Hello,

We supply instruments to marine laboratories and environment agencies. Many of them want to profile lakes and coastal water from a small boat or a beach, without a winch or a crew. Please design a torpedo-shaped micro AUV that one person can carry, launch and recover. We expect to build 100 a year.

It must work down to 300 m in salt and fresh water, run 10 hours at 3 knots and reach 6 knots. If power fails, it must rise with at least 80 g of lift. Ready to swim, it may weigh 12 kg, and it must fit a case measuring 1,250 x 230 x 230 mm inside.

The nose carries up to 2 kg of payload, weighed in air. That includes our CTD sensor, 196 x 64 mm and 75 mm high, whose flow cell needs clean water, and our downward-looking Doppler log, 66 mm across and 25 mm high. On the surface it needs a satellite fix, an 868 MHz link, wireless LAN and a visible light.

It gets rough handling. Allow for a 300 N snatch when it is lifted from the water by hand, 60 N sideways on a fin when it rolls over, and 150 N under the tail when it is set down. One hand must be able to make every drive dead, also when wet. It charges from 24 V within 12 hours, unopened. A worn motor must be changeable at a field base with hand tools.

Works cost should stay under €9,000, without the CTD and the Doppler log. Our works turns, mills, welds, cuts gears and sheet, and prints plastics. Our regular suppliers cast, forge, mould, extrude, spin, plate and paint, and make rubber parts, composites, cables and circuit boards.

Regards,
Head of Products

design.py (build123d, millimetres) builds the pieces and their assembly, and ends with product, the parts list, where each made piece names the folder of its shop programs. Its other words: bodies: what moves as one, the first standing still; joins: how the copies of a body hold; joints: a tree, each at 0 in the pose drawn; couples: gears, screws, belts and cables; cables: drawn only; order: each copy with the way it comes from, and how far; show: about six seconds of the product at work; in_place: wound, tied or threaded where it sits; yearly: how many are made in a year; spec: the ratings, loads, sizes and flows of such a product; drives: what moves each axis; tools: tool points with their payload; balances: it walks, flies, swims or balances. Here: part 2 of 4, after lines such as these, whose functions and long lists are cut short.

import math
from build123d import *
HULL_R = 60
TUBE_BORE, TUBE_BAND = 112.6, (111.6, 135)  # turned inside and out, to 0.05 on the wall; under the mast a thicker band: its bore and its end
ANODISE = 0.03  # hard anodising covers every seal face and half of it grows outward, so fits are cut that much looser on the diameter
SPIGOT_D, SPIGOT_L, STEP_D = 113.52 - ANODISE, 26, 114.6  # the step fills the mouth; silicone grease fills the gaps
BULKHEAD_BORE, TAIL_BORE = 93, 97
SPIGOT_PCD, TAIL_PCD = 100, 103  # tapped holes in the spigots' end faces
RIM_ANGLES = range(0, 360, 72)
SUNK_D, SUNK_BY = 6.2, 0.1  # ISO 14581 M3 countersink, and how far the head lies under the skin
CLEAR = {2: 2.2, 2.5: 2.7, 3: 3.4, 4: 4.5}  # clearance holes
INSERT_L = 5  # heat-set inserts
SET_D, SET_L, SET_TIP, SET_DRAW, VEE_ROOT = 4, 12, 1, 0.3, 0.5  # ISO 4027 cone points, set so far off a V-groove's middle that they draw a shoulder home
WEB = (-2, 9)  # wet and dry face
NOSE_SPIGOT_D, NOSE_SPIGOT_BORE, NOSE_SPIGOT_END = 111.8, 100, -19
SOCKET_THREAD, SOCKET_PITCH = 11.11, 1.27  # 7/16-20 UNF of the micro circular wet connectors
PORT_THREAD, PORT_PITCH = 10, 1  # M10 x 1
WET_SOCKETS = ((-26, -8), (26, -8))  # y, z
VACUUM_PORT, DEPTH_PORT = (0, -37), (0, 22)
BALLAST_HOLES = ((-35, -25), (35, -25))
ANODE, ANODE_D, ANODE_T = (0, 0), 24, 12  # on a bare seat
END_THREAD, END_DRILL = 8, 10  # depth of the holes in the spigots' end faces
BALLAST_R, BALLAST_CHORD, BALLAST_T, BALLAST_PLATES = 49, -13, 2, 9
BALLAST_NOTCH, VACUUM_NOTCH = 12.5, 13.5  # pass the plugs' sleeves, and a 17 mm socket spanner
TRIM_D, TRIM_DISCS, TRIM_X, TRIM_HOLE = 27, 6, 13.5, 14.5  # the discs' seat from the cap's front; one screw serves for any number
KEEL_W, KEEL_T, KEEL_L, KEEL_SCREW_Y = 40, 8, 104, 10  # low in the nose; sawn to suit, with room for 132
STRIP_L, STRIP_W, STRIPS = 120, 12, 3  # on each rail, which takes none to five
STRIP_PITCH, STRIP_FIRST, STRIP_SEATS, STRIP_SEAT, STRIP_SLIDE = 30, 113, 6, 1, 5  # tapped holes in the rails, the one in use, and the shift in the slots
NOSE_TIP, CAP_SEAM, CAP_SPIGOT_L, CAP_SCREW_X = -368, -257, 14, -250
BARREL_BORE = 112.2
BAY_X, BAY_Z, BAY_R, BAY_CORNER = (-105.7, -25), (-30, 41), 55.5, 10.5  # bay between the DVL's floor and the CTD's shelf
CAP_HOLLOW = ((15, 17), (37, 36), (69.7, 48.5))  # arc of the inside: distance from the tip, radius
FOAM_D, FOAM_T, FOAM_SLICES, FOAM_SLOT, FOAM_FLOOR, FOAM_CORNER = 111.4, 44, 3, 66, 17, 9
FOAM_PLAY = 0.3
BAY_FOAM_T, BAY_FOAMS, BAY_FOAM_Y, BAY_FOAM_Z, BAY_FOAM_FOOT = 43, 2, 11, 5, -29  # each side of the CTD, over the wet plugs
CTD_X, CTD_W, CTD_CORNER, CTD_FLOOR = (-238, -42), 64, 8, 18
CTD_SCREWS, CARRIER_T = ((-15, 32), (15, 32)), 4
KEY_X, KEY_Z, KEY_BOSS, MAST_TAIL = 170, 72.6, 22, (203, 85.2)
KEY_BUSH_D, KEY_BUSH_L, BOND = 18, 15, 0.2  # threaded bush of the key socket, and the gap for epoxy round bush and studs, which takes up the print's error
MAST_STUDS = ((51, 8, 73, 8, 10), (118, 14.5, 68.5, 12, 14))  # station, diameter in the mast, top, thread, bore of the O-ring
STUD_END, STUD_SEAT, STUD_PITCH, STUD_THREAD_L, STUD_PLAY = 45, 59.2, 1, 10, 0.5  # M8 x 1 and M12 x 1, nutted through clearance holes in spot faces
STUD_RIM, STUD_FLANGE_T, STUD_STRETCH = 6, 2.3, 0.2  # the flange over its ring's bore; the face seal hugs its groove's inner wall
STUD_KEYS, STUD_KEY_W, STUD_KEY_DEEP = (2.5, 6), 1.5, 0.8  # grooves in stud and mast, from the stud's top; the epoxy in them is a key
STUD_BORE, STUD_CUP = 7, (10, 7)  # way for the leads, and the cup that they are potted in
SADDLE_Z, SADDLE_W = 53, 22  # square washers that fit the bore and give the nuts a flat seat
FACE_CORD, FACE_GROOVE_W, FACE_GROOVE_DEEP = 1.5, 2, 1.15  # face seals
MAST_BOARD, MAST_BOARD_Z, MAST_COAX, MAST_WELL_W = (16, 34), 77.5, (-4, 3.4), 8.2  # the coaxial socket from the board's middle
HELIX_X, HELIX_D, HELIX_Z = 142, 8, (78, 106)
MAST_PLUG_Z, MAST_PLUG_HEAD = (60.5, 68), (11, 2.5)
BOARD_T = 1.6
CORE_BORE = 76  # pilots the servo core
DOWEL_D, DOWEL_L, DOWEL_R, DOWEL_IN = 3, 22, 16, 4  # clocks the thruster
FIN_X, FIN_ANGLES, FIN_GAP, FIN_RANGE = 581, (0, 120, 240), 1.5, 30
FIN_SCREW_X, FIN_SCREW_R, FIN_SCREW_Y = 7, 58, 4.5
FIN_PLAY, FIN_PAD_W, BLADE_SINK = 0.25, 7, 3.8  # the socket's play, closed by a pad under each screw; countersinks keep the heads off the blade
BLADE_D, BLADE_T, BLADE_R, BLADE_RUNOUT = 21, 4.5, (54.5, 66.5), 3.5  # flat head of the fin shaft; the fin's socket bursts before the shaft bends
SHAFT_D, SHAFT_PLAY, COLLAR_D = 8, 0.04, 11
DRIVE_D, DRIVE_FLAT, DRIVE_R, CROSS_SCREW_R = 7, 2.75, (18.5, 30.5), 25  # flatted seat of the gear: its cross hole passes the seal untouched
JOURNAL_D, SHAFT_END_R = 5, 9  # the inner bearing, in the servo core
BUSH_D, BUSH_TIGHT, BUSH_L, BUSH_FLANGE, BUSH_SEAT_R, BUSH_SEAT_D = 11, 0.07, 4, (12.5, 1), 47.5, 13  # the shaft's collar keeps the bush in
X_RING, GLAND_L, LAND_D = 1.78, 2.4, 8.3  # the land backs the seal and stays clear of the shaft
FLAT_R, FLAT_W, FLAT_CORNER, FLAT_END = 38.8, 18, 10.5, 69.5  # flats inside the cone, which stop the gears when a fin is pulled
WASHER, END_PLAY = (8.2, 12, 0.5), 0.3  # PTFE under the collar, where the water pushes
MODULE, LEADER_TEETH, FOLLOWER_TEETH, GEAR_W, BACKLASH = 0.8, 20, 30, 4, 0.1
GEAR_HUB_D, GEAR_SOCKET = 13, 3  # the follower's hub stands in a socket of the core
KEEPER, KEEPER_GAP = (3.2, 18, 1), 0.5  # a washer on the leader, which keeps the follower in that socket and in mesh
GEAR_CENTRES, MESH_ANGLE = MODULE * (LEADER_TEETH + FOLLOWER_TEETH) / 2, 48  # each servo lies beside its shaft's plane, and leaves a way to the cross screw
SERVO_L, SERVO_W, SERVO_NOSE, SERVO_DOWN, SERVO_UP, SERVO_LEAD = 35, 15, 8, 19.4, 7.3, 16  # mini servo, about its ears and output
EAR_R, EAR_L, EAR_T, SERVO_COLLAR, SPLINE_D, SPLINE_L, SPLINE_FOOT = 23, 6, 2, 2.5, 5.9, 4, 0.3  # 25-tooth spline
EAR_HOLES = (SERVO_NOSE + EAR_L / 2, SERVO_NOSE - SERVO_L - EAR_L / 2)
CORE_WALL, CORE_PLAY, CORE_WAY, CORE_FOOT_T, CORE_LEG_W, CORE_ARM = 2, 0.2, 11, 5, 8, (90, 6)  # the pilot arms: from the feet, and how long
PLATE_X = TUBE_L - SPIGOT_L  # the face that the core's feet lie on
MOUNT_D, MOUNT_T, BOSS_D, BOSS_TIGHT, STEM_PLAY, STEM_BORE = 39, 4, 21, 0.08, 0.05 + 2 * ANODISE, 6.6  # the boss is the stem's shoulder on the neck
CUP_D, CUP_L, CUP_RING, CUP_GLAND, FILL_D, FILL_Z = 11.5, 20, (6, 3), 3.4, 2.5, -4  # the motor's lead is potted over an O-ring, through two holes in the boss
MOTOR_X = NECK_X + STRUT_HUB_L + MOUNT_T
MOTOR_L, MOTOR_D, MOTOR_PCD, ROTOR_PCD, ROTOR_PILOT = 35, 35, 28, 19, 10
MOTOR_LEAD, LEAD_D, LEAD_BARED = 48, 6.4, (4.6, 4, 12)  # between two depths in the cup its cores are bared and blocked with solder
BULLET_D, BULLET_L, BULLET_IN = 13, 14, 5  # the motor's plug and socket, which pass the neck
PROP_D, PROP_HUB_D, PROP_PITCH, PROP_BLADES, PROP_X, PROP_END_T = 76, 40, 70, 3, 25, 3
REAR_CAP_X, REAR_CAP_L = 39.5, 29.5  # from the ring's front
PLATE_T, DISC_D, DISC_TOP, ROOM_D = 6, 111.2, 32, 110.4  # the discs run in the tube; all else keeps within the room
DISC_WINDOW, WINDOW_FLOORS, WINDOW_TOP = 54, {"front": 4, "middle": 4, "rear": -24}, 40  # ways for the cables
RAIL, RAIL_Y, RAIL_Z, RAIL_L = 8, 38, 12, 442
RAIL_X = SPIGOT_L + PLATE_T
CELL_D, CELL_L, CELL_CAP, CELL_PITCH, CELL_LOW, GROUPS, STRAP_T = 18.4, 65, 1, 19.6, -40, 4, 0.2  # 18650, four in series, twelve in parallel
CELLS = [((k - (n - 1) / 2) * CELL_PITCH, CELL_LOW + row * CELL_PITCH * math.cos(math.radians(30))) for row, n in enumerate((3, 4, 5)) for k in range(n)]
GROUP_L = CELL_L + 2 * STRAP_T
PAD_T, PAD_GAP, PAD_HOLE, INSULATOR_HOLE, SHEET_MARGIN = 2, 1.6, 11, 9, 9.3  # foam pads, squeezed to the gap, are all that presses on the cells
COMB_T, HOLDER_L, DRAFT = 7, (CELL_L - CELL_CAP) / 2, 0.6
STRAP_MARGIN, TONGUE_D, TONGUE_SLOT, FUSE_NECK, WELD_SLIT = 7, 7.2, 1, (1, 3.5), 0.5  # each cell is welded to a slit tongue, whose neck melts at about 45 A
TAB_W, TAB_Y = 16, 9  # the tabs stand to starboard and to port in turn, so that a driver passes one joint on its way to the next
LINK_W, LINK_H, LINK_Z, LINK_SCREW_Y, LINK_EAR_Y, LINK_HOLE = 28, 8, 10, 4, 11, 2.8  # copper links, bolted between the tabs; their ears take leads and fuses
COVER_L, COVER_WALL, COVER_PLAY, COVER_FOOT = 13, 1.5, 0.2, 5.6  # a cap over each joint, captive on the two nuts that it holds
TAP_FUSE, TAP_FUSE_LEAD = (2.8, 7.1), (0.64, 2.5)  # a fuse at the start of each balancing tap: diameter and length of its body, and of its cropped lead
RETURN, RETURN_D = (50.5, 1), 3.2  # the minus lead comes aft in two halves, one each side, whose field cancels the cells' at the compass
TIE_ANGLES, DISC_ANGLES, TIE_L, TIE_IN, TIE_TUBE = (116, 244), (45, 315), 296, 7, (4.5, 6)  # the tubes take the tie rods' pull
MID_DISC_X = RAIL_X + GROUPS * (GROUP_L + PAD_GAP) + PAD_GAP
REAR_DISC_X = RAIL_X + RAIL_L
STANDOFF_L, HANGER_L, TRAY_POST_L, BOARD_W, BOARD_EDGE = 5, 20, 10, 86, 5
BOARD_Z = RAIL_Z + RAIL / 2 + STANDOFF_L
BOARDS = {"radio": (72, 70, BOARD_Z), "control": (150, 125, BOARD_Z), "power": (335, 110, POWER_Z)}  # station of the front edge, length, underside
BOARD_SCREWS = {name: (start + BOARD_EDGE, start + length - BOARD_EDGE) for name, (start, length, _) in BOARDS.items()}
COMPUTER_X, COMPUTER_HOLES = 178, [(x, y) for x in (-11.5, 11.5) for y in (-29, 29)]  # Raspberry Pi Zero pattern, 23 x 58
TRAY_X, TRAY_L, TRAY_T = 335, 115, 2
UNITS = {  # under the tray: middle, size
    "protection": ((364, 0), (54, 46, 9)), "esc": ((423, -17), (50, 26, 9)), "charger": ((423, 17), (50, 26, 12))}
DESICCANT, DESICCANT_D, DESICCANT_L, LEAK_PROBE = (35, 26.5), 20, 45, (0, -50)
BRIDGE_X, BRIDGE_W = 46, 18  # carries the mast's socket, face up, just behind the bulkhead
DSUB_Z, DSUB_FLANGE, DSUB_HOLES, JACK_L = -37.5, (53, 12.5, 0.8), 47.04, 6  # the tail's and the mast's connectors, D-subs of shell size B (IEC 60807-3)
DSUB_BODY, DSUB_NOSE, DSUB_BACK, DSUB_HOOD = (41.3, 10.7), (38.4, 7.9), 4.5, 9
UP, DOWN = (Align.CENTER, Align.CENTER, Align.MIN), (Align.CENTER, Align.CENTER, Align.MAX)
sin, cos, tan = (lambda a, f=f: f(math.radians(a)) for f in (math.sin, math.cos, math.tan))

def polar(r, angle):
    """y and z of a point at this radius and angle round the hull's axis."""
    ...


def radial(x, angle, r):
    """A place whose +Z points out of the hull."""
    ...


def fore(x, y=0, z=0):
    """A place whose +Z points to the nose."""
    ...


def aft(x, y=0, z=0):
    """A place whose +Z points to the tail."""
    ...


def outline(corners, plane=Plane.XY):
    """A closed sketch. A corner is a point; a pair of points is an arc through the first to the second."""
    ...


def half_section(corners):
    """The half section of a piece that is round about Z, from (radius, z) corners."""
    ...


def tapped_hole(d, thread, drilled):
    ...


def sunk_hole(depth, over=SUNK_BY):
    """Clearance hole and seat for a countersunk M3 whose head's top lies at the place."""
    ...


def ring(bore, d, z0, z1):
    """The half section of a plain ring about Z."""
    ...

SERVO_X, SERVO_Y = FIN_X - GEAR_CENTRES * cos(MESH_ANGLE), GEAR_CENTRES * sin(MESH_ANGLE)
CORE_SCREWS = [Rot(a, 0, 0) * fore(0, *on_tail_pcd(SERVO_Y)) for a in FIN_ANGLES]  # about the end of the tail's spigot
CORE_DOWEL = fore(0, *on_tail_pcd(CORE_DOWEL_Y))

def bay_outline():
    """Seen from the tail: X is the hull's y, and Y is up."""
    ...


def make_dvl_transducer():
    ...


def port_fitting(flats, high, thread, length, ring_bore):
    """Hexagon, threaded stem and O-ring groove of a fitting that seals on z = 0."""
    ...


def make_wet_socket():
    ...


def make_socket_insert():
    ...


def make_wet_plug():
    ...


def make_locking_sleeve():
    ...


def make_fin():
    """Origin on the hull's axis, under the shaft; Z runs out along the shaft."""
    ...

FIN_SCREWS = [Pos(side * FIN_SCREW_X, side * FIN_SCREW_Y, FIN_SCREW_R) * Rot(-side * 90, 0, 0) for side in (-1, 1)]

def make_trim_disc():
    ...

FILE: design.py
def make_motor_bush():
    with BuildPart() as bush:
        revolve(ring(5.06, 8, 0, 8), Axis.Z)
    return bush.part


def lead_profile(length):
    bared, start, end = LEAD_BARED
    return [(LEAD_D / 2, 0), (LEAD_D / 2, -start), (bared / 2, -start), (bared / 2, -end), (LEAD_D / 2, -end), (LEAD_D / 2, -length)]


def make_motor_lead():
    with BuildPart() as lead:
        revolve(half_section([(0, 0), *lead_profile(MOTOR_LEAD), (0, -MOTOR_LEAD)]), Axis.Z)
    return lead.part


def make_motor_potting():
    """Water pressure seats it on the O-ring."""
    length = CUP_L - CUP_GLAND
    with BuildPart() as potting:
        revolve(half_section([(CUP_D / 2, 0), *lead_profile(length), (CUP_D / 2, -length)]), Axis.Z)
    return potting.part


def bullet_body():
    """One half of a three-pole connector, with the flat that keys it."""
    Cylinder(BULLET_D / 2, BULLET_L, align=DOWN)
    with Locations((BULLET_D - 1, 0, 0)):
        Box(BULLET_D, BULLET_D, BULLET_L, align=DOWN, mode=Mode.SUBTRACT)


def make_motor_plug():
    with BuildPart() as body:
        bullet_body()
        Cylinder(LEAD_D / 2, BULLET_IN, align=DOWN, mode=Mode.SUBTRACT)
        with Locations((0, 0, -BULLET_L)):
            with PolarLocations(3.2, 3, 180):
                Cylinder(1.75, BULLET_IN + 2, align=DOWN)
    return body.part


def make_motor_socket():
    with BuildPart() as body:
        bullet_body()
        with PolarLocations(3.2, 3, 180):
            Cylinder(1.75, BULLET_IN + 3, align=DOWN, mode=Mode.SUBTRACT)
    return body.part


def make_motor_rotor():
    r, top = MOTOR_D / 2, MOTOR_L + PROP_END_T
    with BuildPart() as rotor:
        revolve(half_section([(0, 5), (3.6, 5), (3.6, 6.9), (2.5, 6.9), (2.5, 28.6), (4, 28.6), (4, 29), (14.4, 29), (14.4, 7), (r, 7), (r, MOTOR_L - 0.6), (r - 0.6, MOTOR_L),
                              (ROTOR_PILOT / 2, MOTOR_L), (ROTOR_PILOT / 2, top - 0.3), (0, top - 0.3)]), Axis.Z)
        with Locations((0, 0, MOTOR_L)):
            with PolarLocations(ROTOR_PCD / 2, 2):
                Cylinder(3 / 2, 6, align=DOWN, mode=Mode.SUBTRACT)
            for angle in (60, 120):
                with PolarLocations(ROTOR_PCD / 2 + 2, 2, angle):
                    Cylinder(1.5, 6, align=DOWN, mode=Mode.SUBTRACT)
    return rotor.part


# Fin drive, with Z outward along the shaft

SHAFT_COLLAR_R = BUSH_SEAT_R + BUSH_FLANGE[1] + WASHER[2]
SHAFT_LEAD = (SHAFT_D - DRIVE_D) / 2 / tan(15)  # takes the seal up on to its diameter
SPLINE_R = EAR_R + SERVO_UP + SERVO_COLLAR
LEADER_R = SPLINE_R + SPLINE_FOOT  # inner faces of the gears
FOLLOWER_R = LEADER_R - KEEPER_GAP


def shaft_profile():
    """(radius, z) from the inner end, which is z = 0."""
    journal, drive, r = ((d - SHAFT_PLAY) / 2 for d in (JOURNAL_D, DRIVE_D, SHAFT_D))
    corners = [(journal - 0.7, SHAFT_END_R), (journal, SHAFT_END_R + 1.2), (journal, DRIVE_R[0]), (drive - 0.5, DRIVE_R[0]), (drive, DRIVE_R[0] + 1), (drive, DRIVE_R[1]),
               (r, DRIVE_R[1] + SHAFT_LEAD), (r, SHAFT_COLLAR_R), (COLLAR_D / 2, SHAFT_COLLAR_R), (COLLAR_D / 2, BLADE_R[0]),
               (BLADE_D / 2, BLADE_R[0]), (BLADE_D / 2, BLADE_R[1] - 0.5), (BLADE_D / 2 - 0.5, BLADE_R[1])]
    return [(radius, z - SHAFT_END_R) for radius, z in corners]


BLADE_HOLES = [Pos(0, 0, -SHAFT_END_R) * seat * Pos(0, 0, BLADE_T / 2 - FIN_SCREW_Y) for seat in FIN_SCREWS]


def make_fin_shaft():
    top = BLADE_R[1] - SHAFT_END_R
    with BuildPart() as shaft:
        revolve(half_section([(0, 0), *shaft_profile(), (0, top)]), Axis.Z)
        with Locations(*[(0, side * (BLADE_T / 2 + 10), BLADE_R[0] - BLADE_RUNOUT - SHAFT_END_R) for side in (-1, 1)]):
            Box(30, 20, 20, align=UP, mode=Mode.SUBTRACT)
        with Locations((SHAFT_PLAY / 2 - DRIVE_FLAT - 2, 0, 0)):
            Box(4, SHAFT_D, DRIVE_R[1] - SHAFT_END_R, align=UP, mode=Mode.SUBTRACT)
        with Locations(*BLADE_HOLES):
            CounterSinkHole(3 / 2, BLADE_SINK / 2, BLADE_T, 90)  # M3
        with Locations(fore(0, 0, CROSS_SCREW_R - SHAFT_END_R)):
            Cylinder(3 / 2, 8, mode=Mode.SUBTRACT)  # M3
    return shaft.part


def bush_profile():
    r = (BUSH_D + BUSH_TIGHT) / 2
    return [(r - 0.2, -BUSH_L), (r, 0.6 - BUSH_L), (r, 0), (BUSH_FLANGE[0] / 2, 0), (BUSH_FLANGE[0] / 2, BUSH_FLANGE[1])]


BUSH_BORE = SHAFT_D + 0.1 + ANODISE  # closes to 8.03 when pressed into its anodised seat


def make_fin_bush():
    with BuildPart() as bush:
        revolve(half_section([*bush_profile(), (BUSH_BORE / 2 + 0.2, BUSH_FLANGE[1]), (BUSH_BORE / 2, BUSH_FLANGE[1] - 0.2), (BUSH_BORE / 2, -BUSH_L)]), Axis.Z)
    return bush.part


def make_shaft_seal():
    lobe, middle = X_RING / 4, (SHAFT_D + BUSH_D) / 4
    with BuildPart() as seal:
        with BuildSketch(Plane.XZ):
            with Locations((middle, 0)):
                Rectangle(2.6 * lobe, 2.6 * lobe)
                with GridLocations(2.2 * lobe, 2.2 * lobe, 2, 2):
                    Circle(0.9 * lobe)
        revolve(axis=Axis.Z)
    return seal.part


def make_thrust_washer():
    with BuildPart() as washer:
        revolve(ring(WASHER[0], WASHER[1], 0, WASHER[2]), Axis.Z)
    return washer.part


def tip_radius(teeth):
    return MODULE * (teeth + 2) / 2


def spur_teeth(teeth):
    """Involute teeth of 20 degrees, one centred on +X."""
    pitch_r, tip_r = MODULE * teeth / 2, tip_radius(teeth)
    base_r, root_r = pitch_r * cos(20), pitch_r - 1.25 * MODULE
    involute = lambda r: math.degrees(math.sqrt((r / base_r) ** 2 - 1) - math.acos(base_r / r))
    half = lambda r: math.degrees((math.pi * MODULE - 2 * BACKLASH) / 4 / pitch_r) + involute(pitch_r) - involute(max(r, base_r))
    at = lambda r, a: (r * cos(a), r * sin(a))
    corners, step = [at(root_r, -half(base_r))], 360 / teeth
    for a in (k * step for k in range(teeth)):
        corners += [at(base_r, a - half(base_r)), (at(pitch_r, a - half(pitch_r)), at(tip_r, a - half(tip_r))),
                    (at(tip_r, a), at(tip_r, a + half(tip_r))), (at(pitch_r, a + half(pitch_r)), at(base_r, a + half(base_r))),
                    at(root_r, a + half(base_r)), (at(root_r, a + step / 2), at(root_r, a + step - half(base_r)))]
    return outline(corners)


FOLLOWER_ENDS = (DRIVE_R[0] - FOLLOWER_R, FLAT_R - END_PLAY - FOLLOWER_R)  # of hub and boss
FOLLOWER_STEP = DRIVE_R[1] - 0.5 - FOLLOWER_R  # between the D-hole and the round bore


def make_follower_gear():
    """z = 0 is the teeth's inner face."""
    low, high = FOLLOWER_ENDS
    with BuildPart() as gear:
        extrude(spur_teeth(FOLLOWER_TEETH), GEAR_W, dir=(0, 0, 1))
        with BuildSketch(Plane.XY.offset(low)):
            Circle(GEAR_HUB_D / 2)
        extrude(amount=high - low)
        with BuildSketch(Plane.XY.offset(low)):
            Circle(DRIVE_D / 2)
            with Locations((-DRIVE_FLAT - 2, 0)):
                Rectangle(4, DRIVE_D, mode=Mode.SUBTRACT)
        extrude(amount=high - low, mode=Mode.SUBTRACT)
        with Locations((0, 0, high)):
            Cylinder(SHAFT_D / 2, high - FOLLOWER_STEP, align=DOWN, mode=Mode.SUBTRACT)
            Cone(SHAFT_D / 2, SHAFT_D / 2 + 0.5, 0.5, align=DOWN, mode=Mode.SUBTRACT)
        with Locations(fore(SUNK_BY - GEAR_HUB_D / 2, 0, CROSS_SCREW_R - FOLLOWER_R)):
            sunk_hole(GEAR_HUB_D / 2)
    return gear.part


def spline_corners(d):
    return [((d / 2 - 0.3 * (k % 2)) * cos(k * 7.2), (d / 2 - 0.3 * (k % 2)) * sin(k * 7.2)) for k in range(50)]


SPLINE_BORE = SPLINE_D + 0.04


def make_leader_gear():
    with BuildPart() as gear:
        extrude(spur_teeth(LEADER_TEETH), GEAR_W, dir=(0, 0, 1))
        extrude(outline(spline_corners(SPLINE_BORE)), GEAR_W, dir=(0, 0, 1), mode=Mode.SUBTRACT)
    return gear.part


def make_servo_case():
    middle = SERVO_NOSE - SERVO_L / 2
    with BuildPart() as case:
        with BuildSketch(Plane.XY.offset(-SERVO_DOWN)):
            with Locations((middle, 0)):
                RectangleRounded(SERVO_L, SERVO_W, 1.5)
        extrude(amount=SERVO_DOWN + SERVO_UP)
        with BuildSketch():
            with Locations((middle, 0)):
                RectangleRounded(SERVO_L + 2 * EAR_L, SERVO_W - 1, 1.5)
            with Locations(*[(x, 0) for x in EAR_HOLES]):
                Circle(1.25, mode=Mode.SUBTRACT)
        extrude(amount=EAR_T)
        with Locations((0, 0, SERVO_UP)):
            Cylinder(5.5, SERVO_COLLAR, align=UP)
        with Locations((0, 0, SERVO_UP + SERVO_COLLAR)):
            Cylinder(SPLINE_D / 2 + 0.03, 6, align=DOWN, mode=Mode.SUBTRACT)
    return case.part


def make_servo_output():
    with BuildPart() as output:
        with Locations((0, 0, SPLINE_FOOT)):
            Cylinder(SPLINE_D / 2, 5.9 + SPLINE_FOOT, align=DOWN)
        extrude(Pos(0, 0, SPLINE_FOOT) * outline(spline_corners(SPLINE_D)), SPLINE_L - SPLINE_FOOT, dir=(0, 0, 1))
        with Locations((0, 0, SPLINE_L)):
            Cylinder(3 / 2, 6, align=DOWN, mode=Mode.SUBTRACT)
    return output.part


CORE_SOCKET_R = DRIVE_R[0] - END_PLAY  # floor of the follower's socket


def make_servo_core():
    """Holds servos, gears and the shafts' inner bearings, so that the drives are timed on the bench. Origin on the hull's axis, in the face that lies on the spigot."""
    servo_x, fin_x, (arm_x, arm_l) = SERVO_X - PLATE_X, FIN_X - PLATE_X, CORE_ARM
    middle, floor = servo_x + SERVO_NOSE - SERVO_L / 2, EAR_R - SERVO_DOWN - CORE_PLAY
    front, pilot, arm = middle - SERVO_L / 2 - EAR_L - 0.5, TAIL_BORE / 2 - CORE_PLAY, CORE_BORE / 2 - CORE_PLAY
    thirds = lambda x, y, z: [Rot(a, 0, 0) * Pos(x, y, z) for a in FIN_ANGLES]
    with BuildPart() as core:
        for place in thirds(0, SERVO_Y, 0):  # legs, which pilot in the spigot's bore
            extrude(place * outline([(-CORE_FOOT_T, 39), (-CORE_FOOT_T, pilot), (6, pilot), (front, EAR_R), (front, EAR_R - 9), (2, 39)], Plane.XZ), CORE_LEG_W / 2, both=True)
        with Locations(aft(-CORE_FOOT_T)):
            Cylinder(pilot, fin_x, align=UP, mode=Mode.INTERSECT)
        with BuildSketch(Plane.YZ):
            for a in FIN_ANGLES:
                with Locations(Rot(0, 0, a) * Pos(SERVO_Y - 3, TAIL_PCD / 2 - 3)):
                    RectangleRounded(CORE_LEG_W + 8, 15, 2)
            Circle(ROOM_D / 2 + 0.5, mode=Mode.INTERSECT)
        extrude(amount=-CORE_FOOT_T)  # feet
        with Locations(*thirds(middle, SERVO_Y, EAR_R)):
            Box(2 * (middle - front), SERVO_W + 2 * (CORE_PLAY + CORE_WALL), EAR_R - floor + CORE_WALL, align=DOWN)
        with Locations(aft(front)):
            Cylinder(CORE_WAY / 2 + 3, arm_x + arm_l - front, align=UP)
        with Locations(*thirds(fin_x, 0, 0)):
            Cylinder(JOURNAL_D / 2 + 3.5, CORE_SOCKET_R, align=UP)
        with Locations(*thirds(fin_x, 0, CORE_SOCKET_R + GEAR_SOCKET)):
            Cylinder(GEAR_HUB_D / 2 + CORE_PLAY + CORE_WALL, GEAR_SOCKET + 3, align=DOWN)
        for a in FIN_ANGLES:  # arms, which pilot in the cone behind the shafts
            with BuildPart(mode=Mode.PRIVATE) as pilot_arm:
                extrude(outline([(fin_x - 2, 0), (fin_x - 2, 8), (arm_x, arm), (arm_x + arm_l - 1.5, arm), (arm_x + arm_l, arm - 1), (arm_x + arm_l, 0)], Plane.XZ), CORE_WALL + 0.5, both=True)
            add(pilot_arm.part.rotate(Axis.X, a + 60))
        with Locations(*thirds(middle, SERVO_Y, floor)):
            Box(SERVO_L + 2 * CORE_PLAY, SERVO_W + 2 * CORE_PLAY, EAR_R, align=UP, mode=Mode.SUBTRACT)
        with Locations(*thirds(front, SERVO_Y, floor)):
            Box(2 * EAR_L + 2, SERVO_W - 3, 8, align=UP, mode=Mode.SUBTRACT)  # way for the servo's plug and lead
        with Locations(*[place for x in EAR_HOLES for place in thirds(servo_x + x, SERVO_Y, EAR_R)]):
            Cylinder(0.9, 9, align=DOWN, mode=Mode.SUBTRACT)  # pilot holes of the ear screws
        with Locations(*thirds(fin_x, 0, CORE_SOCKET_R)):
            Cylinder(GEAR_HUB_D / 2 + CORE_PLAY, GEAR_HUB_D, align=UP, mode=Mode.SUBTRACT)
            Cylinder(JOURNAL_D / 2, CORE_SOCKET_R, align=DOWN, mode=Mode.SUBTRACT)
            Cone(JOURNAL_D / 2, JOURNAL_D / 2 + 0.6, 0.6, align=DOWN, mode=Mode.SUBTRACT)
        with Locations(aft(front)):
            Cylinder(CORE_WAY / 2, fin_x, align=UP, mode=Mode.SUBTRACT)  # keeps the motor's leads off the gears
        with Locations(*CORE_SCREWS):
            Cylinder(CLEAR[3] / 2, CORE_FOOT_T, align=UP, mode=Mode.SUBTRACT)
        with Locations(CORE_DOWEL):
            Cylinder(DOWEL_D / 2 + 0.1, CORE_FOOT_T, align=UP, mode=Mode.SUBTRACT)
    return core.part


# Flat pieces, which lie in XY as seen from the tail (X is the hull's y, Y is up)

def across(x):
    """The place of a flat piece that stands across the hull with its front face at this station."""
    return Plane.YZ.offset(x).location


TIES = [polar(SPIGOT_PCD / 2, a) for a in TIE_ANGLES]
RAILS = [(side * RAIL_Y, RAIL_Z) for side in (-1, 1)]
RETURNS = [(side * RETURN[0], RETURN[1]) for side in (-1, 1)]


def make_front_disc():
    floor = WINDOW_FLOORS["front"]
    with BuildPart() as disc:
        with BuildSketch():
            Circle(DISC_D / 2)
            with Locations((0, (floor + WINDOW_TOP) / 2)):
                RectangleRounded(DISC_WINDOW + 6, WINDOW_TOP - floor, 8, mode=Mode.SUBTRACT)
            with Locations(*RAILS, *[polar(SPIGOT_PCD / 2, a) for a in DISC_ANGLES]):
                Circle(CLEAR[4] / 2, mode=Mode.SUBTRACT)
            with Locations(*TIES):
                Circle(TIE_TUBE[1] / 2 + 0.15, mode=Mode.SUBTRACT)
        extrude(amount=PLATE_T)
    return disc.part


def low_disc(name):
    """A disc whose top is cut away to pass under the mast's saddles and leads, with an open way for the cables."""
    with BuildSketch() as disc:
        Circle(DISC_D / 2)
        with Locations((0, DISC_TOP + 20)):
            Rectangle(DISC_D, 40, mode=Mode.SUBTRACT)
        with Locations((0, WINDOW_FLOORS[name] + 40)):
            RectangleRounded(DISC_WINDOW, 80, 5, mode=Mode.SUBTRACT)
        fillet(disc.vertices().group_by(Axis.Y)[-1], 3)
    return disc.sketch


def make_middle_disc():
    with BuildPart() as disc:
        with BuildSketch():
            add(low_disc("middle"))
            with Locations(*RAILS):
                Rectangle(RAIL + 0.4, RAIL + 0.4, mode=Mode.SUBTRACT)
            with Locations(*TIES):
                Circle(TIE_TUBE[1] / 2 + 0.15, mode=Mode.SUBTRACT)
            with Locations(*RETURNS):
                Circle(CLEAR[4] / 2, mode=Mode.SUBTRACT)
        extrude(amount=PLATE_T)
    return disc.part


BRIDGE_SCREWS = [(BRIDGE_X, y) for y, _ in RAILS]


def d_shape(size, grow=0):
    """The keyed outline of a D-sub."""
    with BuildSketch() as shape:
        Trapezoid(size[0] + 2 * grow, size[1] + 2 * grow, 80)
        fillet(shape.vertices(), 2 + grow)
    return shape.sketch


def d_sub_hole():
    with BuildSketch() as hole:
        add(d_shape(DSUB_BODY, 0.4))
        SlotCenterToCenter(DSUB_HOLES, CLEAR[3])
    return hole.sketch


def make_rear_disc():
    with BuildPart() as disc:
        with BuildSketch():
            add(low_disc("rear"))
            with Locations((0, DSUB_Z)):
                add(d_sub_hole(), mode=Mode.SUBTRACT)
            with Locations(*RAILS, DESICCANT, LEAK_PROBE):
                Circle(CLEAR[4] / 2, mode=Mode.SUBTRACT)
        extrude(amount=PLATE_T)
    return disc.part


def make_socket_bridge():
    """Lies level, with X across the hull."""
    with BuildPart() as bridge:
        with BuildSketch():
            RectangleRounded(BOARD_W, BRIDGE_W, 3)
            add(d_sub_hole(), mode=Mode.SUBTRACT)
            with GridLocations(2 * RAIL_Y, 1, 2, 1):
                Circle(CLEAR[3] / 2, mode=Mode.SUBTRACT)
        extrude(amount=TRAY_T)
    return bridge.part


def make_ballast_plate():
    with BuildPart() as plate:
        with BuildSketch() as shape:
            Circle(BALLAST_R)
            with Locations((0, BALLAST_CHORD + BALLAST_R)):
                Rectangle(2 * BALLAST_R, 2 * BALLAST_R, mode=Mode.SUBTRACT)
            with Locations(*WET_SOCKETS):
                Circle(BALLAST_NOTCH, mode=Mode.SUBTRACT)
            with Locations(VACUUM_PORT):
                Circle(VACUUM_NOTCH, mode=Mode.SUBTRACT)
            with Locations((0, -BALLAST_R)):
                Rectangle(20, 16, mode=Mode.SUBTRACT)
            fillet(shape.vertices(), 1)
            with Locations(*BALLAST_HOLES):
                Circle(CLEAR[4] / 2, mode=Mode.SUBTRACT)
        extrude(amount=BALLAST_T)
    return plate.part


def make_ballast_spacer():
    """Keeps the brass off the aluminium."""
    return make_ballast_plate()


KEEL_Z = KEEL_T / 2 - math.sqrt((BARREL_BORE / 2 - 0.1) ** 2 - (KEEL_W / 2) ** 2)  # its lower edges lie on the barrel's bore
KEEL_SCREWS = [(side * KEEL_SCREW_Y, KEEL_Z) for side in (-1, 1)]


def make_keel():
    with BuildPart() as keel:
        Box(KEEL_L, KEEL_W, KEEL_T, align=(Align.MIN, Align.CENTER, Align.CENTER))
        with Locations(*[fore(0, y) for y, _ in KEEL_SCREWS]):
            tapped_hole(3, END_THREAD, END_DRILL)
    return keel.part


def make_trim_strip():
    """Lies along a rail's outer face; each slot spans one pitch of the rail's holes."""
    with BuildPart() as strip:
        with BuildSketch():
            RectangleRounded(STRIP_L, STRIP_W, 2)
            with GridLocations(2 * STRIP_PITCH, 1, 2, 1):
                SlotCenterToCenter(STRIP_PITCH, CLEAR[3], mode=Mode.SUBTRACT)
        extrude(amount=BALLAST_T)
    return strip.part


def make_foam_slice():
    with BuildPart() as foam:
        with BuildSketch() as shape:
            Circle(FOAM_D / 2)
            with Locations((0, FOAM_FLOOR + 30)):
                RectangleRounded(FOAM_SLOT, 60, FOAM_CORNER, mode=Mode.SUBTRACT)
            with Locations((0, KEEL_Z + KEEL_T / 2 + FOAM_PLAY - 10)):
                Rectangle(FOAM_D, 20, mode=Mode.SUBTRACT)  # over the keel
            fillet(shape.vertices().group_by(Axis.Y)[-1], 3)
        extrude(amount=FOAM_T)
    return foam.part


def make_bay_foam():
    """An angle round the CTD's lower edge, with a leg down the bay's wall; turned over, it serves the other side."""
    leg_r = BALLAST_R + 0.5
    with BuildPart() as foam:
        with BuildSketch():
            add(offset(bay_outline(), -FOAM_PLAY, mode=Mode.PRIVATE))
            with Locations((BAY_FOAM_Y + 30, BAY_FOAM_FOOT + 40)):
                Rectangle(60, 80, mode=Mode.INTERSECT)
            with Locations((0, FOAM_FLOOR + 30)):
                RectangleRounded(FOAM_SLOT, 60, FOAM_CORNER, mode=Mode.SUBTRACT)
            with BuildSketch(mode=Mode.SUBTRACT) as room:  # for the wet plugs and their leads
                Circle(leg_r)
                with Locations((0, BAY_FOAM_Z - leg_r)):
                    Rectangle(2 * BAY_R, 2 * leg_r, mode=Mode.INTERSECT)
                fillet(room.vertices().group_by(Axis.Y)[-1], FOAM_CORNER)
        extrude(amount=BAY_FOAM_T)
    return foam.part


CARRIER_SCREWS = [*CTD_SCREWS, *KEEL_SCREWS]


def make_ctd_carrier():
    with BuildPart() as carrier:
        Cylinder(NOSE_SPIGOT_D / 2, CARRIER_T, align=UP)
        with Locations(*[Pos(*p, SUNK_BY) * Rot(180, 0, 0) for p in CARRIER_SCREWS]):
            sunk_hole(CARRIER_T)
    return carrier.part


CAP_FOAM_X = CTD_X[0] - CARRIER_T - 0.2  # its base
CAP_FOAM = [(r - FOAM_PLAY, CAP_FOAM_X - NOSE_TIP - d - 0.1) for d, r in CAP_HOLLOW]  # (radius, z) of the nose's tip, middle and shoulder
CAP_FOAM_R = NOSE_SPIGOT_BORE / 2 - FOAM_PLAY


def make_cap_foam():
    """Bonded in, it fills the cap and leaves no room for air."""
    tip, middle, shoulder = CAP_FOAM
    with BuildPart() as foam:
        revolve(half_section([(0, 0), (CAP_FOAM_R, 0), (CAP_FOAM_R, shoulder[1]), shoulder, (middle, tip), (0, tip[1])]), Axis.Z)
    return foam.part

# Mast fittings

def stud_profile(sizes):
    """(radius, z) from the lower end, without the grooves. The nut draws the flange, with its face seal, on to the tube."""
    _, d, top, thread, ring_bore = sizes
    r, flange, flange_top = thread / 2, (ring_bore + STUD_RIM) / 2, STUD_SEAT + STUD_FLANGE_T
    corners = [(r - 0.7, STUD_END), (r, STUD_END + 0.7), (r, STUD_SEAT), (flange, STUD_SEAT), (flange, flange_top), (d / 2, flange_top), (d / 2, top - 0.5), (d / 2 - 0.5, top)]
    return [(radius, z - STUD_END) for radius, z in corners]


def stud_keys(sizes):
    """(root diameter, lower z) of the grooves that key the epoxy."""
    _, d, top, _, _ = sizes
    return [(d - 2 * STUD_KEY_DEEP, top - depth - STUD_KEY_W / 2 - STUD_END) for depth in STUD_KEYS]


def stud(sizes, inside):
    groove, seat = sizes[-1] + STUD_STRETCH, STUD_SEAT - STUD_END
    with BuildPart() as part:
        revolve(half_section([*stud_profile(sizes), *inside]), Axis.Z)
        for root, z in stud_keys(sizes):
            revolve(ring(root, 2 * root, z, z + STUD_KEY_W), Axis.Z, mode=Mode.SUBTRACT)
        revolve(ring(groove, groove + 2 * FACE_GROOVE_W, seat, seat + FACE_GROOVE_DEEP), Axis.Z, mode=Mode.SUBTRACT)
    return part.part


def make_handle_stud():
    return stud(MAST_STUDS[0], [(0, MAST_STUDS[0][2] - STUD_END), (0, 0)])


STUD_L, STUD_MOUTH = MAST_STUDS[1][2] - STUD_END, 1
CUP_PROFILE = [(STUD_CUP[0] / 2, STUD_L), (STUD_CUP[0] / 2, STUD_L - STUD_CUP[1]), (STUD_BORE / 2, STUD_L - STUD_CUP[1] - (STUD_CUP[0] - STUD_BORE) / 2 / tan(59))]


def make_mast_stud():
    return stud(MAST_STUDS[1], [*CUP_PROFILE, (STUD_BORE / 2, STUD_MOUTH), (STUD_BORE / 2 + STUD_MOUTH, 0)])


MAST_LEADS = {  # diameter, and place in the stud
    "key": (2.4, (1.2, 1.7)), "board": (2.2, (0.6, -0.8)), "lan": (1.1, (-0.2, -2.6)), "gnss": (1.1, (-1, 1.5)), "uhf": (1.1, (-1.8, 0))}


def make_mast_potting():
    """Water pressure seats it in the cup's cone; its tail keeps the leads off the bore."""
    with BuildPart() as potting:
        revolve(half_section([(0, STUD_L), *CUP_PROFILE, (STUD_BORE / 2, STUD_MOUTH), (0, STUD_MOUTH)]), Axis.Z)
    return potting.part


def make_key_bush():
    """z = 0 is the face that the socket seals on."""
    r, bore = KEY_BUSH_D / 2, SOCKET_THREAD / 2
    with BuildPart() as bush:
        revolve(half_section([(bore, 0), (r, 0), (r, 0.5 - KEY_BUSH_L), (r - 0.5, -KEY_BUSH_L), (bore, -KEY_BUSH_L)]), Axis.Z)
    return bush.part


def saddle_outline():
    """Seen from the tail, with its underside on Y = 0."""
    bore = TUBE_BAND[0] / 2
    side = math.sqrt(bore ** 2 - (SADDLE_W / 2) ** 2) - SADDLE_Z
    return outline([(-SADDLE_W / 2, 0), (SADDLE_W / 2, 0), (SADDLE_W / 2, side), ((0, bore - SADDLE_Z), (-SADDLE_W / 2, side))])


def saddle(sizes):
    """Origin on the stud's axis, in the face that the nut bears on."""
    with BuildPart() as part:
        extrude(Plane.YZ * saddle_outline(), SADDLE_W / 2, both=True)
        Hole((sizes[3] + STUD_PLAY) / 2)
    return part.part


def make_handle_saddle():
    return saddle(MAST_STUDS[0])


def make_mast_saddle():
    return saddle(MAST_STUDS[1])


def make_mast_plug():
    with BuildPart() as stopper:
        Cylinder(HELIX_D / 2 - 0.15, MAST_PLUG_Z[1] - MAST_PLUG_Z[0], align=UP)
        chamfer(stopper.edges().group_by(Axis.Z)[-1], 0.5)
        Cylinder(MAST_PLUG_HEAD[0] / 2, MAST_PLUG_HEAD[1], align=UP)  # takes the water's push
    return stopper.part


def make_helix_antenna():
    with BuildPart() as antenna:
        Cylinder(HELIX_D / 2 - 0.1, HELIX_Z[1] - HELIX_Z[0], align=UP)
    return antenna.part


def make_mast_board():
    with BuildPart() as board:
        Box(*MAST_BOARD, BOARD_T, align=UP)
    return board.part


# Bulkhead fittings

PORT_RING = 11


def make_vacuum_plug():
    with BuildPart() as stopper:
        port_fitting(17, 6, PORT_THREAD, 10, PORT_RING)
    return stopper.part


def make_depth_sensor():
    with BuildPart() as sensor:
        port_fitting(17, 9, PORT_THREAD, 13, PORT_RING)
        with Locations((0, 0, 9)):
            Cylinder(1.7, 3, align=DOWN, mode=Mode.SUBTRACT)
    return sensor.part


def make_anode():
    with BuildPart() as anode:
        Cylinder(ANODE_D / 2, ANODE_T, align=UP)
        fillet(anode.edges().group_by(Axis.Z)[-1], 2)
        Hole(CLEAR[4] / 2)
    return anode.part


# Chassis, battery and electronics

RAIL_THREAD, RAIL_DRILL = 8, 10.5
RAIL_HOLES = [BRIDGE_X, *[x for screws in BOARD_SCREWS.values() for x in screws]]
STRIP_HOLES = [STRIP_FIRST + k * STRIP_PITCH for k in range(STRIP_SEATS)]


def make_rail():
    with BuildPart() as rail:
        Box(RAIL_L, RAIL, RAIL, align=(Align.MIN, Align.CENTER, Align.CENTER))
        with Locations(fore(0), aft(RAIL_L)):
            tapped_hole(4, RAIL_THREAD, RAIL_DRILL)
        with Locations(*[(x - RAIL_X, 0, 0) for x in RAIL_HOLES], *[Pos(x - RAIL_X, 0, 0) * Rot(90, 0, 0) for x in STRIP_HOLES]):
            Hole(3 / 2)  # M3
    return rail.part


HOLDER_BORES = [  # place, radius at the parting, height
    *[(p, TIE_TUBE[1] / 2 + 0.45, HOLDER_L) for p in TIES], *[(p, CELL_D / 2 + 0.14, COMB_T) for p in CELLS], *[(p, RETURN_D / 2 + 0.4, COMB_T) for p in RETURNS]]


def drafted(r, high, **words):
    return Cone(r, r - high * tan(DRAFT), high, align=UP, **words)


def make_cell_holder():
    """A comb with two sleeves for the tie tubes and two eyes for the minus leads; two of them, sleeve to sleeve, hold a group of cells."""
    with BuildPart() as holder:
        with Locations(*CELLS):
            drafted(CELL_D / 2 + 2.2, COMB_T)
        with BuildSketch():
            with Locations(*[(0.88 * y, z) for y, z in TIES]):
                Rectangle(9, 3)
        extrude(amount=COMB_T, taper=DRAFT)  # ribs to the sleeves
        with Locations(*TIES):
            drafted(TIE_TUBE[1] / 2 + 1.9, HOLDER_L)
        with Locations(*RETURNS):
            drafted(RETURN_D / 2 + 2, COMB_T)
        drafted(ROOM_D / 2, HOLDER_L, mode=Mode.INTERSECT)
        for place, r, high in HOLDER_BORES:
            with Locations(place):
                drafted(r, high, mode=Mode.SUBTRACT)
    return holder.part


def pack_outline(margin):
    """Round the middles of the cells."""
    (low_y, low), (top_y, top) = CELLS[2], CELLS[-1]
    with BuildSketch() as shape:
        Polygon((-low_y, low), (low_y, low), (top_y, top), (-top_y, top), align=None)
        offset(amount=margin)
    return shape.sketch


def tongue_slot():
    """What is cut out round one cell's tongue, whose neck lies along -Y."""
    r, (neck_w, neck_l) = TONGUE_D / 2, FUSE_NECK
    with BuildSketch() as slot:
        Circle(r + TONGUE_SLOT)
        Rectangle(neck_w + 2 * TONGUE_SLOT, r + neck_l, align=(Align.CENTER, Align.MAX))
        Circle(r, mode=Mode.SUBTRACT)
        Rectangle(neck_w, r + neck_l, align=(Align.CENTER, Align.MAX), mode=Mode.SUBTRACT)
        with Locations((0, r / 2)):
            Rectangle(WELD_SLIT, r + TONGUE_SLOT)
    return slot.sketch


LINK_TOP = LINK_Z + LINK_H / 2
LINK_SCREWS, LINK_EARS = ([(side * y, LINK_Z) for side in (-1, 1)] for y in (LINK_SCREW_Y, LINK_EAR_Y))


def make_cell_strap():
    with BuildPart() as strap:
        with BuildSketch() as shape:
            add(pack_outline(STRAP_MARGIN))
            with Locations((TAB_Y, LINK_TOP)):
                Rectangle(TAB_W, LINK_TOP - CELLS[-1][1], align=(Align.CENTER, Align.MAX))
            fillet(shape.vertices().filter_by(lambda v: abs(v.X - TAB_Y) < TAB_W and v.Y > CELLS[-1][1]), 2)
            with Locations(*[(TAB_Y + y, z) for y, z in LINK_SCREWS]):
                Circle(CLEAR[3] / 2, mode=Mode.SUBTRACT)
            with Locations(*[Pos(y, z) * Rot(0, 0, 180 * (z == CELL_LOW)) for y, z in CELLS]):
                add(tongue_slot(), mode=Mode.SUBTRACT)
        extrude(amount=STRAP_T)
    return strap.part


def pack_sheet(hole, thick):
    with BuildPart() as sheet:
        with BuildSketch():
            add(pack_outline(SHEET_MARGIN))
            with Locations(*CELLS):
                Circle(hole / 2, mode=Mode.SUBTRACT)
        extrude(amount=thick)
    return sheet.part


def make_cell_insulator():
    """Between the cans' rims and the plus strap."""
    return pack_sheet(INSULATOR_HOLE, CELL_CAP)


def make_pack_pad():
    """Its holes leave the cells' caps unloaded and free to vent."""
    return pack_sheet(PAD_HOLE, PAD_T)


def make_tab_link():
    """Leads and fuses are soldered into its ears before it comes near the cells."""
    with BuildPart() as link:
        with BuildSketch():
            with Locations((0, LINK_Z)):
                RectangleRounded(LINK_W, LINK_H, 2)
            with Locations(*LINK_SCREWS):
                Circle(CLEAR[3] / 2, mode=Mode.SUBTRACT)
            with Locations(*LINK_EARS):
                Circle(LINK_HOLE / 2, mode=Mode.SUBTRACT)
        extrude(amount=PAD_GAP)
    return link.part


def make_link_cover():
    """Drops over link and tabs; z = 0 is the link's middle. Nuts lie deep in its front, and screws and leads come from behind."""
    with BuildPart() as cover:
        with BuildSketch():
            with Locations((0, COVER_FOOT)):
                RectangleRounded(LINK_W + 2 * COVER_WALL, LINK_TOP + COVER_WALL - COVER_FOOT, 1, align=(Align.CENTER, Align.MIN))
        extrude(amount=COVER_L / 2, both=True)
        with Locations((0, LINK_TOP)):
            Box(LINK_W + 2 * COVER_PLAY, 2 * LINK_H, PAD_GAP + 2 * (STRAP_T + COVER_PLAY), align=(Align.CENTER, Align.MAX, Align.CENTER), mode=Mode.SUBTRACT)
        with BuildSketch():
            with Locations(*LINK_SCREWS):
                RegularPolygon(5.5 / 2 + COVER_PLAY, 6, major_radius=False)  # ISO 4032 M3
        extrude(amount=-COVER_L, mode=Mode.SUBTRACT)
        with BuildSketch():
            with Locations((0, LINK_Z - LINK_H / 2)):
                RectangleRounded(2 * (LINK_SCREW_Y + 3.45 + COVER_PLAY), LINK_H + 2 * (3.45 + COVER_PLAY), 3.45)  # ISO 7380-2 M3
            with Locations(*[(y, z - LINK_H / 2) for y, z in LINK_EARS]):
                SlotCenterToCenter(LINK_H, 4 + 2 * COVER_PLAY, rotation=90)  # passes the plus lead
        extrude(amount=COVER_L, mode=Mode.SUBTRACT)
    return cover.part


def make_tap_fuse():
    """z = 0 is the end of its body that lies on the link."""
    (d, length), (wire, lead) = TAP_FUSE, TAP_FUSE_LEAD
    with BuildPart() as fuse:
        Cylinder(d / 2, length, align=UP)
        chamfer(fuse.edges().filter_by(GeomType.CIRCLE), 0.3)
        with Locations((0, 0, -PAD_GAP)):
            Cylinder(wire / 2, PAD_GAP + length + lead, align=UP)
    return fuse.part


TIE_TUBE_L = MID_DISC_X + PLATE_T - SPIGOT_L


def make_tie_tube():
    """From the bulkhead to the tie nut's washer."""
    with BuildPart() as tube:
        revolve(ring(*TIE_TUBE, 0, TIE_TUBE_L), Axis.Z)
    return tube.part


def make_cell():
    r, rim = CELL_D / 2, CELL_L - CELL_CAP
    with BuildPart() as cell:
        revolve(half_section([(0, 0), (r - 0.4, 0), (r, 0.5), (r, rim - 0.5), (r - 0.4, rim), (3.3, rim), (3.3, CELL_L), (0, CELL_L)]), Axis.Z)
    return cell.part


def make_thermistor():
    with BuildPart() as bead:
        Box(8, 4, 2, align=UP)
    return bead.part


def board_holes(length):
    return [(x, y) for x in (BOARD_EDGE, length - BOARD_EDGE) for y in (-RAIL_Y, RAIL_Y)]


COMPUTER_POSTS = [(COMPUTER_X - BOARDS["control"][0] + x, y) for x, y in COMPUTER_HOLES]
BOARD_CORNER = 3


def bare_board(name, posts=()):
    """Origin in the middle of the front edge."""
    length = BOARDS[name][1]
    with BuildPart() as board:
        with BuildSketch():
            with Locations((length / 2, 0)):
                RectangleRounded(length, BOARD_W, BOARD_CORNER)
            with Locations(*board_holes(length)):
                Circle(3.2 / 2, mode=Mode.SUBTRACT)
            for post in posts:
                with Locations(post):
                    Circle(CLEAR[2.5] / 2, mode=Mode.SUBTRACT)
        extrude(amount=BOARD_T)
    return board.part


def make_radio_board():
    return bare_board("radio")


def make_control_board():
    return bare_board("control", COMPUTER_POSTS)


def make_power_board():
    return bare_board("power")


def make_computer():
    with BuildPart() as computer:
        with BuildSketch():
            RectangleRounded(30, 65, 3)
            with Locations(*COMPUTER_HOLES):
                Circle(CLEAR[2.5] / 2, mode=Mode.SUBTRACT)
        extrude(amount=1.4)
        for x, y, size in ((-1, -5, (15, 15, 1.2)), (-1, 12, (12, 12, 1.6)), (2, -24, (12, 12, 1.4)), (11.5, 0, (5, 50.8, 2.5)), (-12, 9, (5.6, 7.5, 2.6)), (-12, 21, (5.6, 7.5, 2.6))):
            with Locations((x, y, 1.4)):
                Box(*size, align=UP)  # processor, radio, card, header and sockets
    return computer.part


def unit_holes(name):
    (_, _), (length, width, _) = UNITS[name]
    return [(side * (length / 2 - 4), side * (width / 2 - 4)) for side in (-1, 1)]


UNIT_SCREWS = [(x + dx, y + dy) for name, ((x, y), _) in UNITS.items() for dx, dy in unit_holes(name)]
TRAY_HOLES = [(x, y) for x in BOARD_SCREWS["power"] for y in (-RAIL_Y, RAIL_Y)]


def make_tray():
    with BuildPart() as tray:
        with BuildSketch():
            with Locations((TRAY_L / 2, 0)):
                RectangleRounded(TRAY_L, BOARD_W + 2, 4)
            with Locations(*[(x - TRAY_X, y) for x, y in TRAY_HOLES + UNIT_SCREWS]):
                Circle(CLEAR[3] / 2, mode=Mode.SUBTRACT)
        extrude(amount=TRAY_T)
    return tray.part


def tray_unit(name):
    """A bought module on its heat spreader, which lies on z = 0; its parts hang below."""
    length, width, high = UNITS[name][1]
    with BuildPart() as unit:
        with BuildSketch():
            RectangleRounded(length, width, 2)
            with Locations(*unit_holes(name)):
                Circle(3 / 2, mode=Mode.SUBTRACT)
        extrude(amount=-5)
        with Locations((0, 0, -5)):
            with GridLocations((length - 16) / 4, 1, 4, 1):
                Box((length - 16) / 4 - 2, width - 6, high - 5, align=DOWN)
    return unit.part


def make_protection():
    return tray_unit("protection")


def make_esc():
    return tray_unit("esc")


def make_charger():
    return tray_unit("charger")


def make_desiccant():
    with BuildPart() as cartridge:
        Cylinder(DESICCANT_D / 2, DESICCANT_L, align=UP)
        chamfer(cartridge.edges().filter_by(GeomType.CIRCLE), 1)
        Cylinder(4 / 2, 8, align=UP, mode=Mode.SUBTRACT)  # M4
    return cartridge.part


def make_leak_probe():
    with BuildPart() as probe:
        Box(8, 18, 6, align=UP)
        Hole(4 / 2)  # M4
    return probe.part


def d_sub_flange():
    with BuildSketch() as flange:
        RectangleRounded(*DSUB_FLANGE[:2], 1)
        with GridLocations(DSUB_HOLES, 1, 2, 1):
            Circle(3.2 / 2, mode=Mode.SUBTRACT)
    return flange.sketch


def make_d_socket():
    """z = 0 is the face that lies on its panel."""
    with BuildPart() as socket:
        extrude(d_sub_flange(), DSUB_FLANGE[2])
        extrude(d_shape(DSUB_BODY), -DSUB_BACK)
        extrude(d_shape(DSUB_NOSE), DSUB_FLANGE[2] + JACK_L - 0.2)
    return socket.part


def make_d_plug():
    """z = 0 is the face that lies on the jack posts."""
    with BuildPart() as body:
        extrude(d_sub_flange(), DSUB_FLANGE[2])
        extrude(d_shape(DSUB_BODY), DSUB_HOOD)
        extrude(d_shape(DSUB_NOSE, 0.6), 0.4 - JACK_L)
        extrude(d_shape(DSUB_NOSE, 0.2), 0.4 - JACK_L, mode=Mode.SUBTRACT)
    return body.part


# Standard parts

def screw(d, length, head, socket, depth):
    """Shank, a head from (radius, z) corners that end at its top, and a hexagon socket."""
    with BuildPart() as part:
        revolve(half_section([(0, -length), (0.4 * d, -length), (d / 2, 0.1 * d - length), *head]), Axis.Z)
        with BuildSketch(Plane.XY.offset(head[-1][1])):
            RegularPolygon(socket / 2, 6, major_radius=False)
        extrude(amount=-depth, mode=Mode.SUBTRACT)
    return part.part


def cap_screw(length):
    """ISO 4762 M4."""
    return screw(4, length, [(2, 0), (3.5, 0), (3.5, 3.6), (3.1, 4), (0, 4)], 3, 2.2)


def flange_screw(d, length):
    """ISO 7380-2: a button head with a flange, which spreads its load on plastics."""
    flange, rim, r, high, socket = {3: (3.45, 0.7, 2.6, 1.65, 2), 4: (4.7, 0.8, 3.6, 2.2, 2.5)}[d]
    return screw(d, length, [(d / 2, 0), (flange, 0), (flange, rim), (r, rim), ((0.78 * r, 0.4 * rim + 0.6 * high), (0.5 * r, high)), (0, high)], socket, 0.65 * high)


def button_screw(d, length):
    r, high, socket = {2.5: (2.35, 1.5, 1.5), 3: (2.85, 1.65, 2)}[d]
    return screw(d, length, [(d / 2, 0), (r, 0), (r, 0.25), ((0.78 * r, 0.66 * high), (0.45 * r, high)), (0, high)], socket, 0.65 * high)


def lobe_screw(length):
    """ISO 14581 M3, countersunk, with a T10 recess."""
    with BuildPart() as part:
        revolve(half_section([(0, -length), (1.2, -length), (1.5, 0.3 - length), (1.5, 1.5 - SUNK_D / 2), (2.8, 2.8 - SUNK_D / 2), (2.8, 0), (0, 0)]), Axis.Z)
        with BuildSketch():
            Circle(1.4)
            with PolarLocations(1.5, 6):
                Circle(0.5, mode=Mode.SUBTRACT)
        extrude(amount=-0.9, mode=Mode.SUBTRACT)
    return part.part


def make_set_screw():
    """ISO 4027; the origin is the apex of its cone."""
    r, tip = SET_D / 2, SET_TIP / 2
    with BuildPart() as part:
        revolve(half_section([(0, tip), (tip, tip), (r, r), (r, tip + SET_L), (0, tip + SET_L)]), Axis.Z)
        with BuildSketch(Plane.XY.offset(tip + SET_L)):
            RegularPolygon(1, 6, major_radius=False)
        extrude(amount=-2.5, mode=Mode.SUBTRACT)
    return part.part


def make_ear_screw():
    with BuildPart() as part:
        revolve(half_section([(0, -9.5), (0.2, -9.5), (1.1, -7.74), (1.1, 0), (2.1, 0), (2.1, 1.06), (1.4, 1.83), (0, 1.83)]), Axis.Z)
        with Locations((0, 0, 1.83)):
            Box(2.2, 0.5, 1, align=DOWN, mode=Mode.SUBTRACT)
            Box(0.5, 2.2, 1, align=DOWN, mode=Mode.SUBTRACT)
    return part.part


def hexagon(flats, high):
    Cylinder(0.58 * flats, high, align=UP)
    revolve(half_section([(0, 0), (flats / 2, 0), (0.6 * flats, 0.06 * flats), (0.6 * flats, high - 0.06 * flats), (flats / 2, high), (0, high)]), Axis.Z, mode=Mode.INTERSECT)
    extrude(Face(Wire.make_polygon([(flats / 2 / cos(30) * cos(a), flats / 2 / cos(30) * sin(a)) for a in range(0, 360, 60)])), high, mode=Mode.INTERSECT)


def nut(d, flats, high, crown=0):
    with BuildPart() as part:
        hexagon(flats, high)
        if crown:
            with Locations((0, 0, high)):
                Cone(0.47 * flats, 0.4 * flats, crown, align=UP)
        Hole(d / 2)
    return part.part


def standoff(d, flats, high=STANDOFF_L, stem=6):
    with BuildPart() as part:
        hexagon(flats, high)
        Cylinder(d / 2, stem, align=DOWN)
        with Locations((0, 0, high)):
            Cylinder(d / 2, min(high - 1, 8), align=DOWN, mode=Mode.SUBTRACT)
    return part.part


def sleeve(bore, d, z0, z1):
    with BuildPart() as part:
        revolve(ring(bore, d, z0, z1), Axis.Z)
    return part.part


def pin(d, z0, z1):
    with BuildPart() as part:
        with Locations((0, 0, z0)):
            Cylinder(d / 2, z1 - z0, align=UP)
        chamfer(part.edges().filter_by(GeomType.CIRCLE), 0.1 * d)
    return part.part


def o_ring(bore, cord):
    with BuildPart() as part:
        Torus((bore + cord) / 2, cord / 2)
    return part.part


# Where the copies go

HULL = Pos(0, 0, HULL_R) * Rot(0, 0, 90)
KEY_PLACE = aft(KEY_X, 0, KEY_Z)
WET_PLACES = [fore(WEB[0], *p) for p in WET_SOCKETS]
MOTOR = aft(MOTOR_X)
MOUNT = aft(MOTOR_X - MOUNT_T)
MOTOR_PLUG = MOTOR * Pos(0, 0, BULLET_IN - MOTOR_LEAD)
LEADER_TURN = Rot(0, 0, 180 / LEADER_TEETH - MESH_ANGLE)  # a gap faces the follower's tooth
GROUP_X = [RAIL_X + PAD_GAP + k * (GROUP_L + PAD_GAP) for k in range(GROUPS)]
GAP_X = [RAIL_X, *[x + GROUP_L for x in GROUP_X]]  # of pads and links
LINK_Y = [TAB_Y * (-1) ** k for k in range(GROUPS + 1)]
LINKS = [across(x) * Pos(y, 0) for x, y in zip(GAP_X, LINK_Y)]
LINK_GRIPS = [(-STRAP_T * (k > 0), PAD_GAP + STRAP_T * (k < GROUPS)) for k in range(GROUPS + 1)]  # faces under nut and head: the end links have one tab
STRAPS = [across(x + dx + STRAP_T / 2) * Rot(0, 180 * (LINK_Y[k + end] < 0), 0) * Pos(0, 0, -STRAP_T / 2) for k, x in enumerate(GROUP_X) for end, dx in enumerate((0, GROUP_L - STRAP_T))]
TAP_FUSE_Z = LINK_Z - (LINK_HOLE - TAP_FUSE_LEAD[0]) / 2  # its lead lies in the port ear
STRIP_PLACES = [Pos(STRIP_HOLES[STRIP_SEAT + 1], side * (RAIL_Y + RAIL / 2), RAIL_Z) * Rot(-side * 90, 0, 0) for side in (-1, 1)]
BOARD_TOP = BOARD_Z + BOARD_T
STANDOFFS = [(x, y) for name in ("radio", "control") for x in BOARD_SCREWS[name] for y in (-RAIL_Y, RAIL_Y)]
POSTS = [(COMPUTER_X + x, y) for x, y in COMPUTER_HOLES]
THERMISTOR = (GROUP_X[-1] + GROUP_L / 2, 0, CELLS[-1][1] + CELL_D / 2)
BALLAST_FRONT = WEB[0] - (BALLAST_PLATES + 1) * BALLAST_T
TRIM_SEAT = MOTOR_X + REAR_CAP_X + TRIM_X
FACE_RING = FACE_GROOVE_DEEP / 2  # middle of a face seal's ring
SOCKET_X = REAR_DISC_X + PLATE_T  # of the tail's connector
JACK_X = SOCKET_X + DSUB_FLANGE[2]
PLUG_X = JACK_X + JACK_L
BRIDGE_Z = RAIL_Z + RAIL / 2
D_SUBS = (across(SOCKET_X) * Pos(0, DSUB_Z), Pos(BRIDGE_X, 0, BRIDGE_Z + TRAY_T) * Rot(0, 0, 90))  # the tail's and the mast's
D_JACKS = [(place * Pos(side * DSUB_HOLES / 2, 0), panel) for place, panel in zip(D_SUBS, (PLATE_T, TRAY_T)) for side in (-1, 1)]
D_PLUG = Pos(0, 0, DSUB_FLANGE[2] + JACK_L)
OVER = Rot(180, 0, 0)

# Plugs on the boards: from the middle of the board's front edge
PLUGS = {
    "radio": {"control": (63, -16), "gnss": (46, 14), "uhf": (8, -6)},
    "control": {"radio": (6, -14), "mast": (6, 12), "computer": (51, 0), "ctd": (53, -26), "dvl": (53, 26), "depth": (64, 26), "power": (118, -8), "leak": (118, 22)},
    "power": {"battery": (0, -22), "esc": (110, -22), "control": (6, 4), "key": (8, 23.5), "charger": (103, 24), "esc signal": (104, 5),
              "servo 1": (93, 1), "servo 2": (93, 13), "servo 3": (93, 25)}}

if __name__ == "__main__":
    fins = lambda r: [HULL * radial(FIN_X, a, r) for a in FIN_ANGLES]
    servos = lambda r: [HULL * radial(SERVO_X, a, r) * Pos(0, SERVO_Y) for a in FIN_ANGLES]
    rim = lambda *stations: [HULL * radial(x, a, HULL_R - SUNK_BY) for x in stations for a in RIM_ANGLES]
    fin, fin_shaft, fin_bush, shaft_seal, thrust_washer = make_fin(), make_fin_shaft(), make_fin_bush(), make_shaft_seal(), make_thrust_washer()
    follower_gear, leader_gear, servo_case, servo_output, keeper = make_follower_gear(), make_leader_gear(), make_servo_case(), make_servo_output(), sleeve(*KEEPER[:2], 0, KEEPER[2])
    set_screw, ear_screw, cell, cell_holder, cell_strap, rail = make_set_screw(), make_ear_screw(), make_cell(), make_cell_holder(), make_cell_strap(), make_rail()
    cell_insulator, pack_pad, tab_link, link_cover, tap_fuse, tie_tube = make_cell_insulator(), make_pack_pad(), make_tab_link(), make_link_cover(), make_tap_fuse(), make_tie_tube()
    wet_socket, socket_insert, wet_plug, locking_sleeve, d_socket, d_plug = make_wet_socket(), make_socket_insert(), make_wet_plug(), make_locking_sleeve(), make_d_socket(), make_d_plug()
    ballast_plate, trim_disc, trim_strip, foam_slice, bay_foam = make_ballast_plate(), make_trim_disc(), make_trim_strip(), make_foam_slice(), make_bay_foam()
    dvl_transducer, motor_bush, lobe_6, lobe_8, lobe_10 = make_dvl_transducer(), make_motor_bush(), lobe_screw(6), lobe_screw(8), lobe_screw(10)
    flange_3x6, flange_3x8, flange_3x12, flange_3x16, flange_4x12 = *(flange_screw(3, length) for length in (6, 8, 12, 16)), flange_screw(4, 12)
    button_3x5, button_3x6, button_25x5 = button_screw(3, 5), button_screw(3, 6), button_screw(2.5, 5)
    insert, lock_nut, washer, post_nut = sleeve(3, 4, -INSERT_L, 0), nut(4, 7, 3.2, 1.8), sleeve(4.3, 9, 0, 0.8), nut(2.5, 5, 2)
    board_standoff, hanger, tray_post, post = standoff(3, 5.5), standoff(3, 5.5, HANGER_L), standoff(3, 5.5, TRAY_POST_L), standoff(2.5, 5)
